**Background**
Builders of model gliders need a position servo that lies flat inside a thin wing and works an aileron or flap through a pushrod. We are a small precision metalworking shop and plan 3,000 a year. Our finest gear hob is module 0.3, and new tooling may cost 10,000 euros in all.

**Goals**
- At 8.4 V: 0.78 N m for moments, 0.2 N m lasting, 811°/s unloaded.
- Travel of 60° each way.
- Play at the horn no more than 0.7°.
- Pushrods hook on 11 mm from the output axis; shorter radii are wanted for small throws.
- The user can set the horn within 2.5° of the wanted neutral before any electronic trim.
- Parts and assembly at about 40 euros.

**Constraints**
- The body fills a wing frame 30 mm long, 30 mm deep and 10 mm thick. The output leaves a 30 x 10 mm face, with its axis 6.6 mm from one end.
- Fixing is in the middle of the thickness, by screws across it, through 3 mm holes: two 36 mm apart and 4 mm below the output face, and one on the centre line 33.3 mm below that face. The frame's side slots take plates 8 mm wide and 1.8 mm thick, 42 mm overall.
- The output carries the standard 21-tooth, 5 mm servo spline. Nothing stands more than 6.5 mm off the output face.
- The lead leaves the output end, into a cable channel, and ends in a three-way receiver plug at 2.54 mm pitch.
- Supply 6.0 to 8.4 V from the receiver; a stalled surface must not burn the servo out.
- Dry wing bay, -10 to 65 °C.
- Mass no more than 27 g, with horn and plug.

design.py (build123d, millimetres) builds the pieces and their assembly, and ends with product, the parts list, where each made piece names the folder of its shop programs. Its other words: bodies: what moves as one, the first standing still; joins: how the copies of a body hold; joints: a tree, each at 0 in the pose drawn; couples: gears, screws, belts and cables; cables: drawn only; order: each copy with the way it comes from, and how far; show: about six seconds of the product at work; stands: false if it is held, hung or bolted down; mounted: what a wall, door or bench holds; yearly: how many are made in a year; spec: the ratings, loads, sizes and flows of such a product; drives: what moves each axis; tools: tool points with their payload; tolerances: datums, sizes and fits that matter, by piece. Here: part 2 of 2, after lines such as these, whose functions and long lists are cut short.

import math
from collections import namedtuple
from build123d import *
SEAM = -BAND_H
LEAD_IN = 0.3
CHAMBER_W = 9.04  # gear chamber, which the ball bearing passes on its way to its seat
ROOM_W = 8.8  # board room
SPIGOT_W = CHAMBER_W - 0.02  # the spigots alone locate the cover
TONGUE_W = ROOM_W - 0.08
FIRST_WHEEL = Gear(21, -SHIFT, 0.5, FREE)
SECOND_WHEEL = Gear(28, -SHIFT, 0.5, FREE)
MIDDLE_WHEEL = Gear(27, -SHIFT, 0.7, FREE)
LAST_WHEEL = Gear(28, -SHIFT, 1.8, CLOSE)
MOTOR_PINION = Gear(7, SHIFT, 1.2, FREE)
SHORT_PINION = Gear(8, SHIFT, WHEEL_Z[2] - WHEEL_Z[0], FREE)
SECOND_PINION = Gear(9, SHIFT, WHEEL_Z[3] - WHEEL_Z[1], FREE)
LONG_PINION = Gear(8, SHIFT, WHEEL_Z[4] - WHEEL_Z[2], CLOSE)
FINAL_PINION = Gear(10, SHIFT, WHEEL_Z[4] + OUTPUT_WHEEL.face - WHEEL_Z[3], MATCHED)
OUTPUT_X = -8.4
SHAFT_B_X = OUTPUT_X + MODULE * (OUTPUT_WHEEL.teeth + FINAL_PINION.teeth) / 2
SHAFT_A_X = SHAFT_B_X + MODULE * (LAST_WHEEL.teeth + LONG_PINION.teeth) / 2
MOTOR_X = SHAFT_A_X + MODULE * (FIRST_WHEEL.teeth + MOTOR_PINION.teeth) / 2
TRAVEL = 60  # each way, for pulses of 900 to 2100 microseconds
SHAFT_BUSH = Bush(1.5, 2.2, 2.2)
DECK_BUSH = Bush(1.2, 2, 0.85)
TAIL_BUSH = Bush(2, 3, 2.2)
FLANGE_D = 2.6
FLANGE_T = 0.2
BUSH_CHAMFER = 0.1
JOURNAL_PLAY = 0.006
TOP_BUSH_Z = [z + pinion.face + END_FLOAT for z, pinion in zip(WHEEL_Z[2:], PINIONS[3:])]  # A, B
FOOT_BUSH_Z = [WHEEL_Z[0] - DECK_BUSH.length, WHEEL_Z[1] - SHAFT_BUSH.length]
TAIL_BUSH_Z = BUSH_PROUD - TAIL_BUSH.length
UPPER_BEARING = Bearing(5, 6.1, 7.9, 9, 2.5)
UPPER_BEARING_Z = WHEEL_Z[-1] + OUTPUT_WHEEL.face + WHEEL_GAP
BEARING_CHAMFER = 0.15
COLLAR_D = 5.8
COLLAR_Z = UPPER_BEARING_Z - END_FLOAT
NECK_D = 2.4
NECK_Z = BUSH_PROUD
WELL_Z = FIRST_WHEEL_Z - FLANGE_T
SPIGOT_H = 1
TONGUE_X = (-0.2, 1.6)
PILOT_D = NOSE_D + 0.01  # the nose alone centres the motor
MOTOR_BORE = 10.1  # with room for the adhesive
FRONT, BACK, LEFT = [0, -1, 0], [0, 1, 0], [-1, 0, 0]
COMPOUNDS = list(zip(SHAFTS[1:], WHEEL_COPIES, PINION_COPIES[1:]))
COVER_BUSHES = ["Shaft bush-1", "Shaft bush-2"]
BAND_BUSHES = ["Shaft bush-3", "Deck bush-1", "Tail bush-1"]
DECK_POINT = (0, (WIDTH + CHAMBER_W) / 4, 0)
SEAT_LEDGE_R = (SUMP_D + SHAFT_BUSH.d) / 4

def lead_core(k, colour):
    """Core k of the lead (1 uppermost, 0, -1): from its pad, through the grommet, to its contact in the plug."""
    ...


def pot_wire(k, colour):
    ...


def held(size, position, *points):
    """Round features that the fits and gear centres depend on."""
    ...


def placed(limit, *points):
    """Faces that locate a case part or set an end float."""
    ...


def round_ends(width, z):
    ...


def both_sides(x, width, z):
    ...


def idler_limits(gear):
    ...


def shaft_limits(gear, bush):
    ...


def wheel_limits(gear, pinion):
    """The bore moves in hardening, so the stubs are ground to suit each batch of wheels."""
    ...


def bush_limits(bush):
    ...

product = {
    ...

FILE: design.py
    # Supply: 6.0 to 8.4 V from the receiver, 0.6 A at the rated load and 2.1 A stalled, by the red and brown cores to J1.
    # The chip fuse F1, 2.5 A, sits between J1's plus pole and the bridge.
    # Logic: 3.3 V, 10 mA, from the regulator U2, for the controller U1 and the potentiometer.
    # Command: the orange core, through R7 to U1.
    # Motor: the interlocked bridge Q1 to Q4, with the motor's terminals soldered straight into the board at M1, and the shunt R8.
    # Position: three fine wires from the potentiometer to RV1; the wiper goes to U1's converter.
    # U1's program starts softly, keeps the command inside the calibrated travel, and shorts the motor in the dead band, with
    # 80 microseconds of coasting at each change. It pulses the bridge at 20 kHz, and holds the current in R8 during the pulses to 2.1 A.
    # After 0.5 s of stall, or its equal in heat, it holds the mean over pulses and gaps to 0.15 A (1 W in the winding); over 4 A
    # for 2 microseconds, its comparator ends the pulse
    # There is no brake, fan or stop button: taking the supply away stops the drive.
    "cables": [lead_core(1, "#6b3a3a plastic"), lead_core(0, "#d2282d plastic"), lead_core(-1, "#f5922a plastic"),
               pot_wire(1, "black plastic"), pot_wire(0, "white plastic"), pot_wire(-1, "red plastic")],
    # The train is built in the upturned cover, where each gear drops into a bush or onto a journal; teeth and journals are greased
    "order": [
        {"put": ["Gear cover-1"]},
        {"put": ["Upper bearing inner-1", "Upper bearing outer-1"], "from": BACK, "travel": 12},
        {"put": COVER_BUSHES, "from": BACK, "travel": 12},
        {"put": ["Output gear-1"], "from": BACK, "travel": 16},
        *[step for name, wheel, pinion in reversed(COMPOUNDS) for step in (
            {"group": name, "steps": [{"put": [pinion]}, {"put": [wheel], "from": BACK, "travel": 7}]},
            {"put": ["@" + name], "from": BACK, "travel": 16})],
        {"group": "motor", "steps": [{"put": ["Motor can-1", "Motor brush cap-1", "Motor terminal-1", "Motor terminal-2", "Motor rotor-1"]},
                                     {"put": ["Motor pinion-1"], "from": FRONT, "travel": 5}]},
        {"group": "band", "steps": [{"put": ["Middle band-1"]},
                                    {"put": BAND_BUSHES, "from": FRONT, "travel": 8},
                                    {"put": ["@motor"], "from": BACK, "travel": 15},
                                    {"put": ["Motor screw-1"], "from": FRONT, "travel": 8}]},
        {"put": ["@band"], "from": BACK, "travel": 12},
        # The potentiometer is pushed onto the shaft's flat in plain view, and bonded where the shaft has centred it
        {"put": ["Potentiometer body-1", "Potentiometer rotor-1"], "from": BACK, "travel": 10},
        # The lead comes with its plug crimped on; it is bonded into the grommet, which takes its pull, and soldered to the board first
        {"put": ["Grommet-1"], "from": BACK, "travel": 15},
        {"group": "board", "steps": [{"put": ["Control board-1"]}, {"put": ["Chip fuse-1"], "from": FRONT, "travel": 5}]},
        {"put": ["@board"], "from": BACK, "travel": 5},
        {"group": "shell", "steps": [{"put": ["Bottom shell-1"]}, {"put": ["Insulating film-1"], "from": FRONT, "travel": 14},
                                     {"put": ["Board bed-1"], "from": FRONT, "travel": 14}]},
        {"put": ["@shell"], "from": BACK, "travel": 14},
        {"put": ["Case screw-1", "Case screw-2", "Case screw-3", "Case screw-4"], "from": FRONT, "travel": 26},
        {"put": ["Horn-1"], "from": FRONT, "travel": 5},
        {"put": ["Horn screw-1"], "from": FRONT, "travel": 8},
        {"put": ["Plug housing-1", "Plug contact-1", "Plug contact-2", "Plug contact-3"], "from": [0, 0, 1], "travel": 25},
    ],
    "show": [{"move": {"output": TRAVEL}, "seconds": 1.2}, {"move": {"output": -TRAVEL}, "seconds": 2}, {"move": {"output": 20}, "seconds": 1.2},
             {"move": {"output": -20}, "seconds": 0.8}, {"move": {"output": 0}, "seconds": 0.8}],
    "stands": False,
    "mounted": ["Gear cover-1", "Bottom shell-1"],
    "tolerances": {
        "Middle band": {"general": "ISO 2768-fH", "datums": [DECK_POINT, (OUTPUT_X, 0, TAIL_BUSH_Z / 2), (SHAFT_A_X, 0, WELL_Z - FLANGE_T)],
                        "features": held("H6", 0.02, (OUTPUT_X, 0, TAIL_BUSH_Z / 2), (SHAFT_B_X, 0, FOOT_BUSH_Z[1] / 2), (SHAFT_A_X, 0, WELL_Z - FLANGE_T))
                        + held("H7", 0.02, (MOTOR_X + PILOT_D / 2, 0, WELL_Z)) + held("H9", 0.04, (MOTOR_X + MOTOR_BORE / 2, 0, SEAM / 2))
                        + held("h7", 0.02, *round_ends(SPIGOT_W, SPIGOT_H / 2))
                        + placed(0.01, *both_sides(OUTPUT_X + 1, SPIGOT_W, SPIGOT_H / 2))
                        + placed(0.02, *both_sides(sum(TONGUE_X) / 2, TONGUE_W, SEAM - LEAD_IN))
                        + placed(0.02, (OUTPUT_X, TAIL_BUSH.d / 2 - BUSH_CHAMFER, TAIL_BUSH_Z), (SHAFT_B_X, SEAT_LEDGE_R, FOOT_BUSH_Z[1]), (SHAFT_A_X, FLANGE_D, WELL_Z))},
        "Gear cover": {"general": "ISO 2768-fH", "datums": [DECK_POINT, (OUTPUT_X, 0, UPPER_BEARING_Z + 1), (SHAFT_A_X, 0, TOP_BUSH_Z[0] + 1)],
                       "features": held("H6", 0.02, (OUTPUT_X, 0, UPPER_BEARING_Z + 1), (SHAFT_A_X, 0, TOP_BUSH_Z[0] + 1), (SHAFT_B_X, 0, TOP_BUSH_Z[1] + 1))
                       + held("H7", 0.02, *round_ends(CHAMBER_W, SPIGOT_H / 2)) + placed(0.01, *both_sides(OUTPUT_X + 1, CHAMBER_W, SPIGOT_H / 2))
                       + placed(0.02, (OUTPUT_X, UPPER_BEARING.outer_bore / 2, UPPER_BEARING_Z + UPPER_BEARING.width),
                                *[(x, SEAT_LEDGE_R, z + SHAFT_BUSH.length) for x, z in zip((SHAFT_A_X, SHAFT_B_X), TOP_BUSH_Z)])},
        "Bottom shell": {"general": "ISO 2768-fH",
                         "features": held("H9", 0.04, (MOTOR_X, 0, SEAM - 1)) + placed(0.02, *both_sides(OUTPUT_X / 2, ROOM_W, SEAM - LEAD_IN))},
        # The upper journal is a push fit in its bearing, so that cover and gears come off by hand
        "Output gear": {"features": held("h5", 0.01, (UPPER_BEARING.bore / 2, 0, UPPER_BEARING_Z + 1))
                        + held([-0.002, 0.002], 0.01, ((TAIL_BUSH.bore - JOURNAL_PLAY) / 2, 0, TAIL_BUSH_Z / 2))
                        + placed(0.01, (NECK_D / 2 - BUSH_CHAMFER, 0, NECK_Z), (COLLAR_D / 2 - BEARING_CHAMFER, 0, COLLAR_Z))},
        "Motor pinion": {"features": held("H6", 0.02, (0, 0, MOTOR_PINION.face / 2))},
        "Short pinion": idler_limits(SHORT_PINION),
        "Second pinion": idler_limits(SECOND_PINION),
        "Long pinion": shaft_limits(LONG_PINION, DECK_BUSH),
        "Final pinion": shaft_limits(FINAL_PINION, SHAFT_BUSH),
        "First wheel": wheel_limits(FIRST_WHEEL, SHORT_PINION),
        "Second wheel": wheel_limits(SECOND_WHEEL, SECOND_PINION),
        "Middle wheel": wheel_limits(MIDDLE_WHEEL, LONG_PINION),
        "Last wheel": wheel_limits(LAST_WHEEL, FINAL_PINION),
        "Shaft bush": bush_limits(SHAFT_BUSH),
        "Deck bush": bush_limits(DECK_BUSH),
        "Tail bush": bush_limits(TAIL_BUSH),
    },
    "spec": {"grams": 22.1, "volts": 8.4, "watts": 5, "celsius": [-10, 65],
             "mates": [["Gear cover-1", "holes 36"]],
             "loads": [{"joint": "output", "newton_metres": 0.78}]},
}
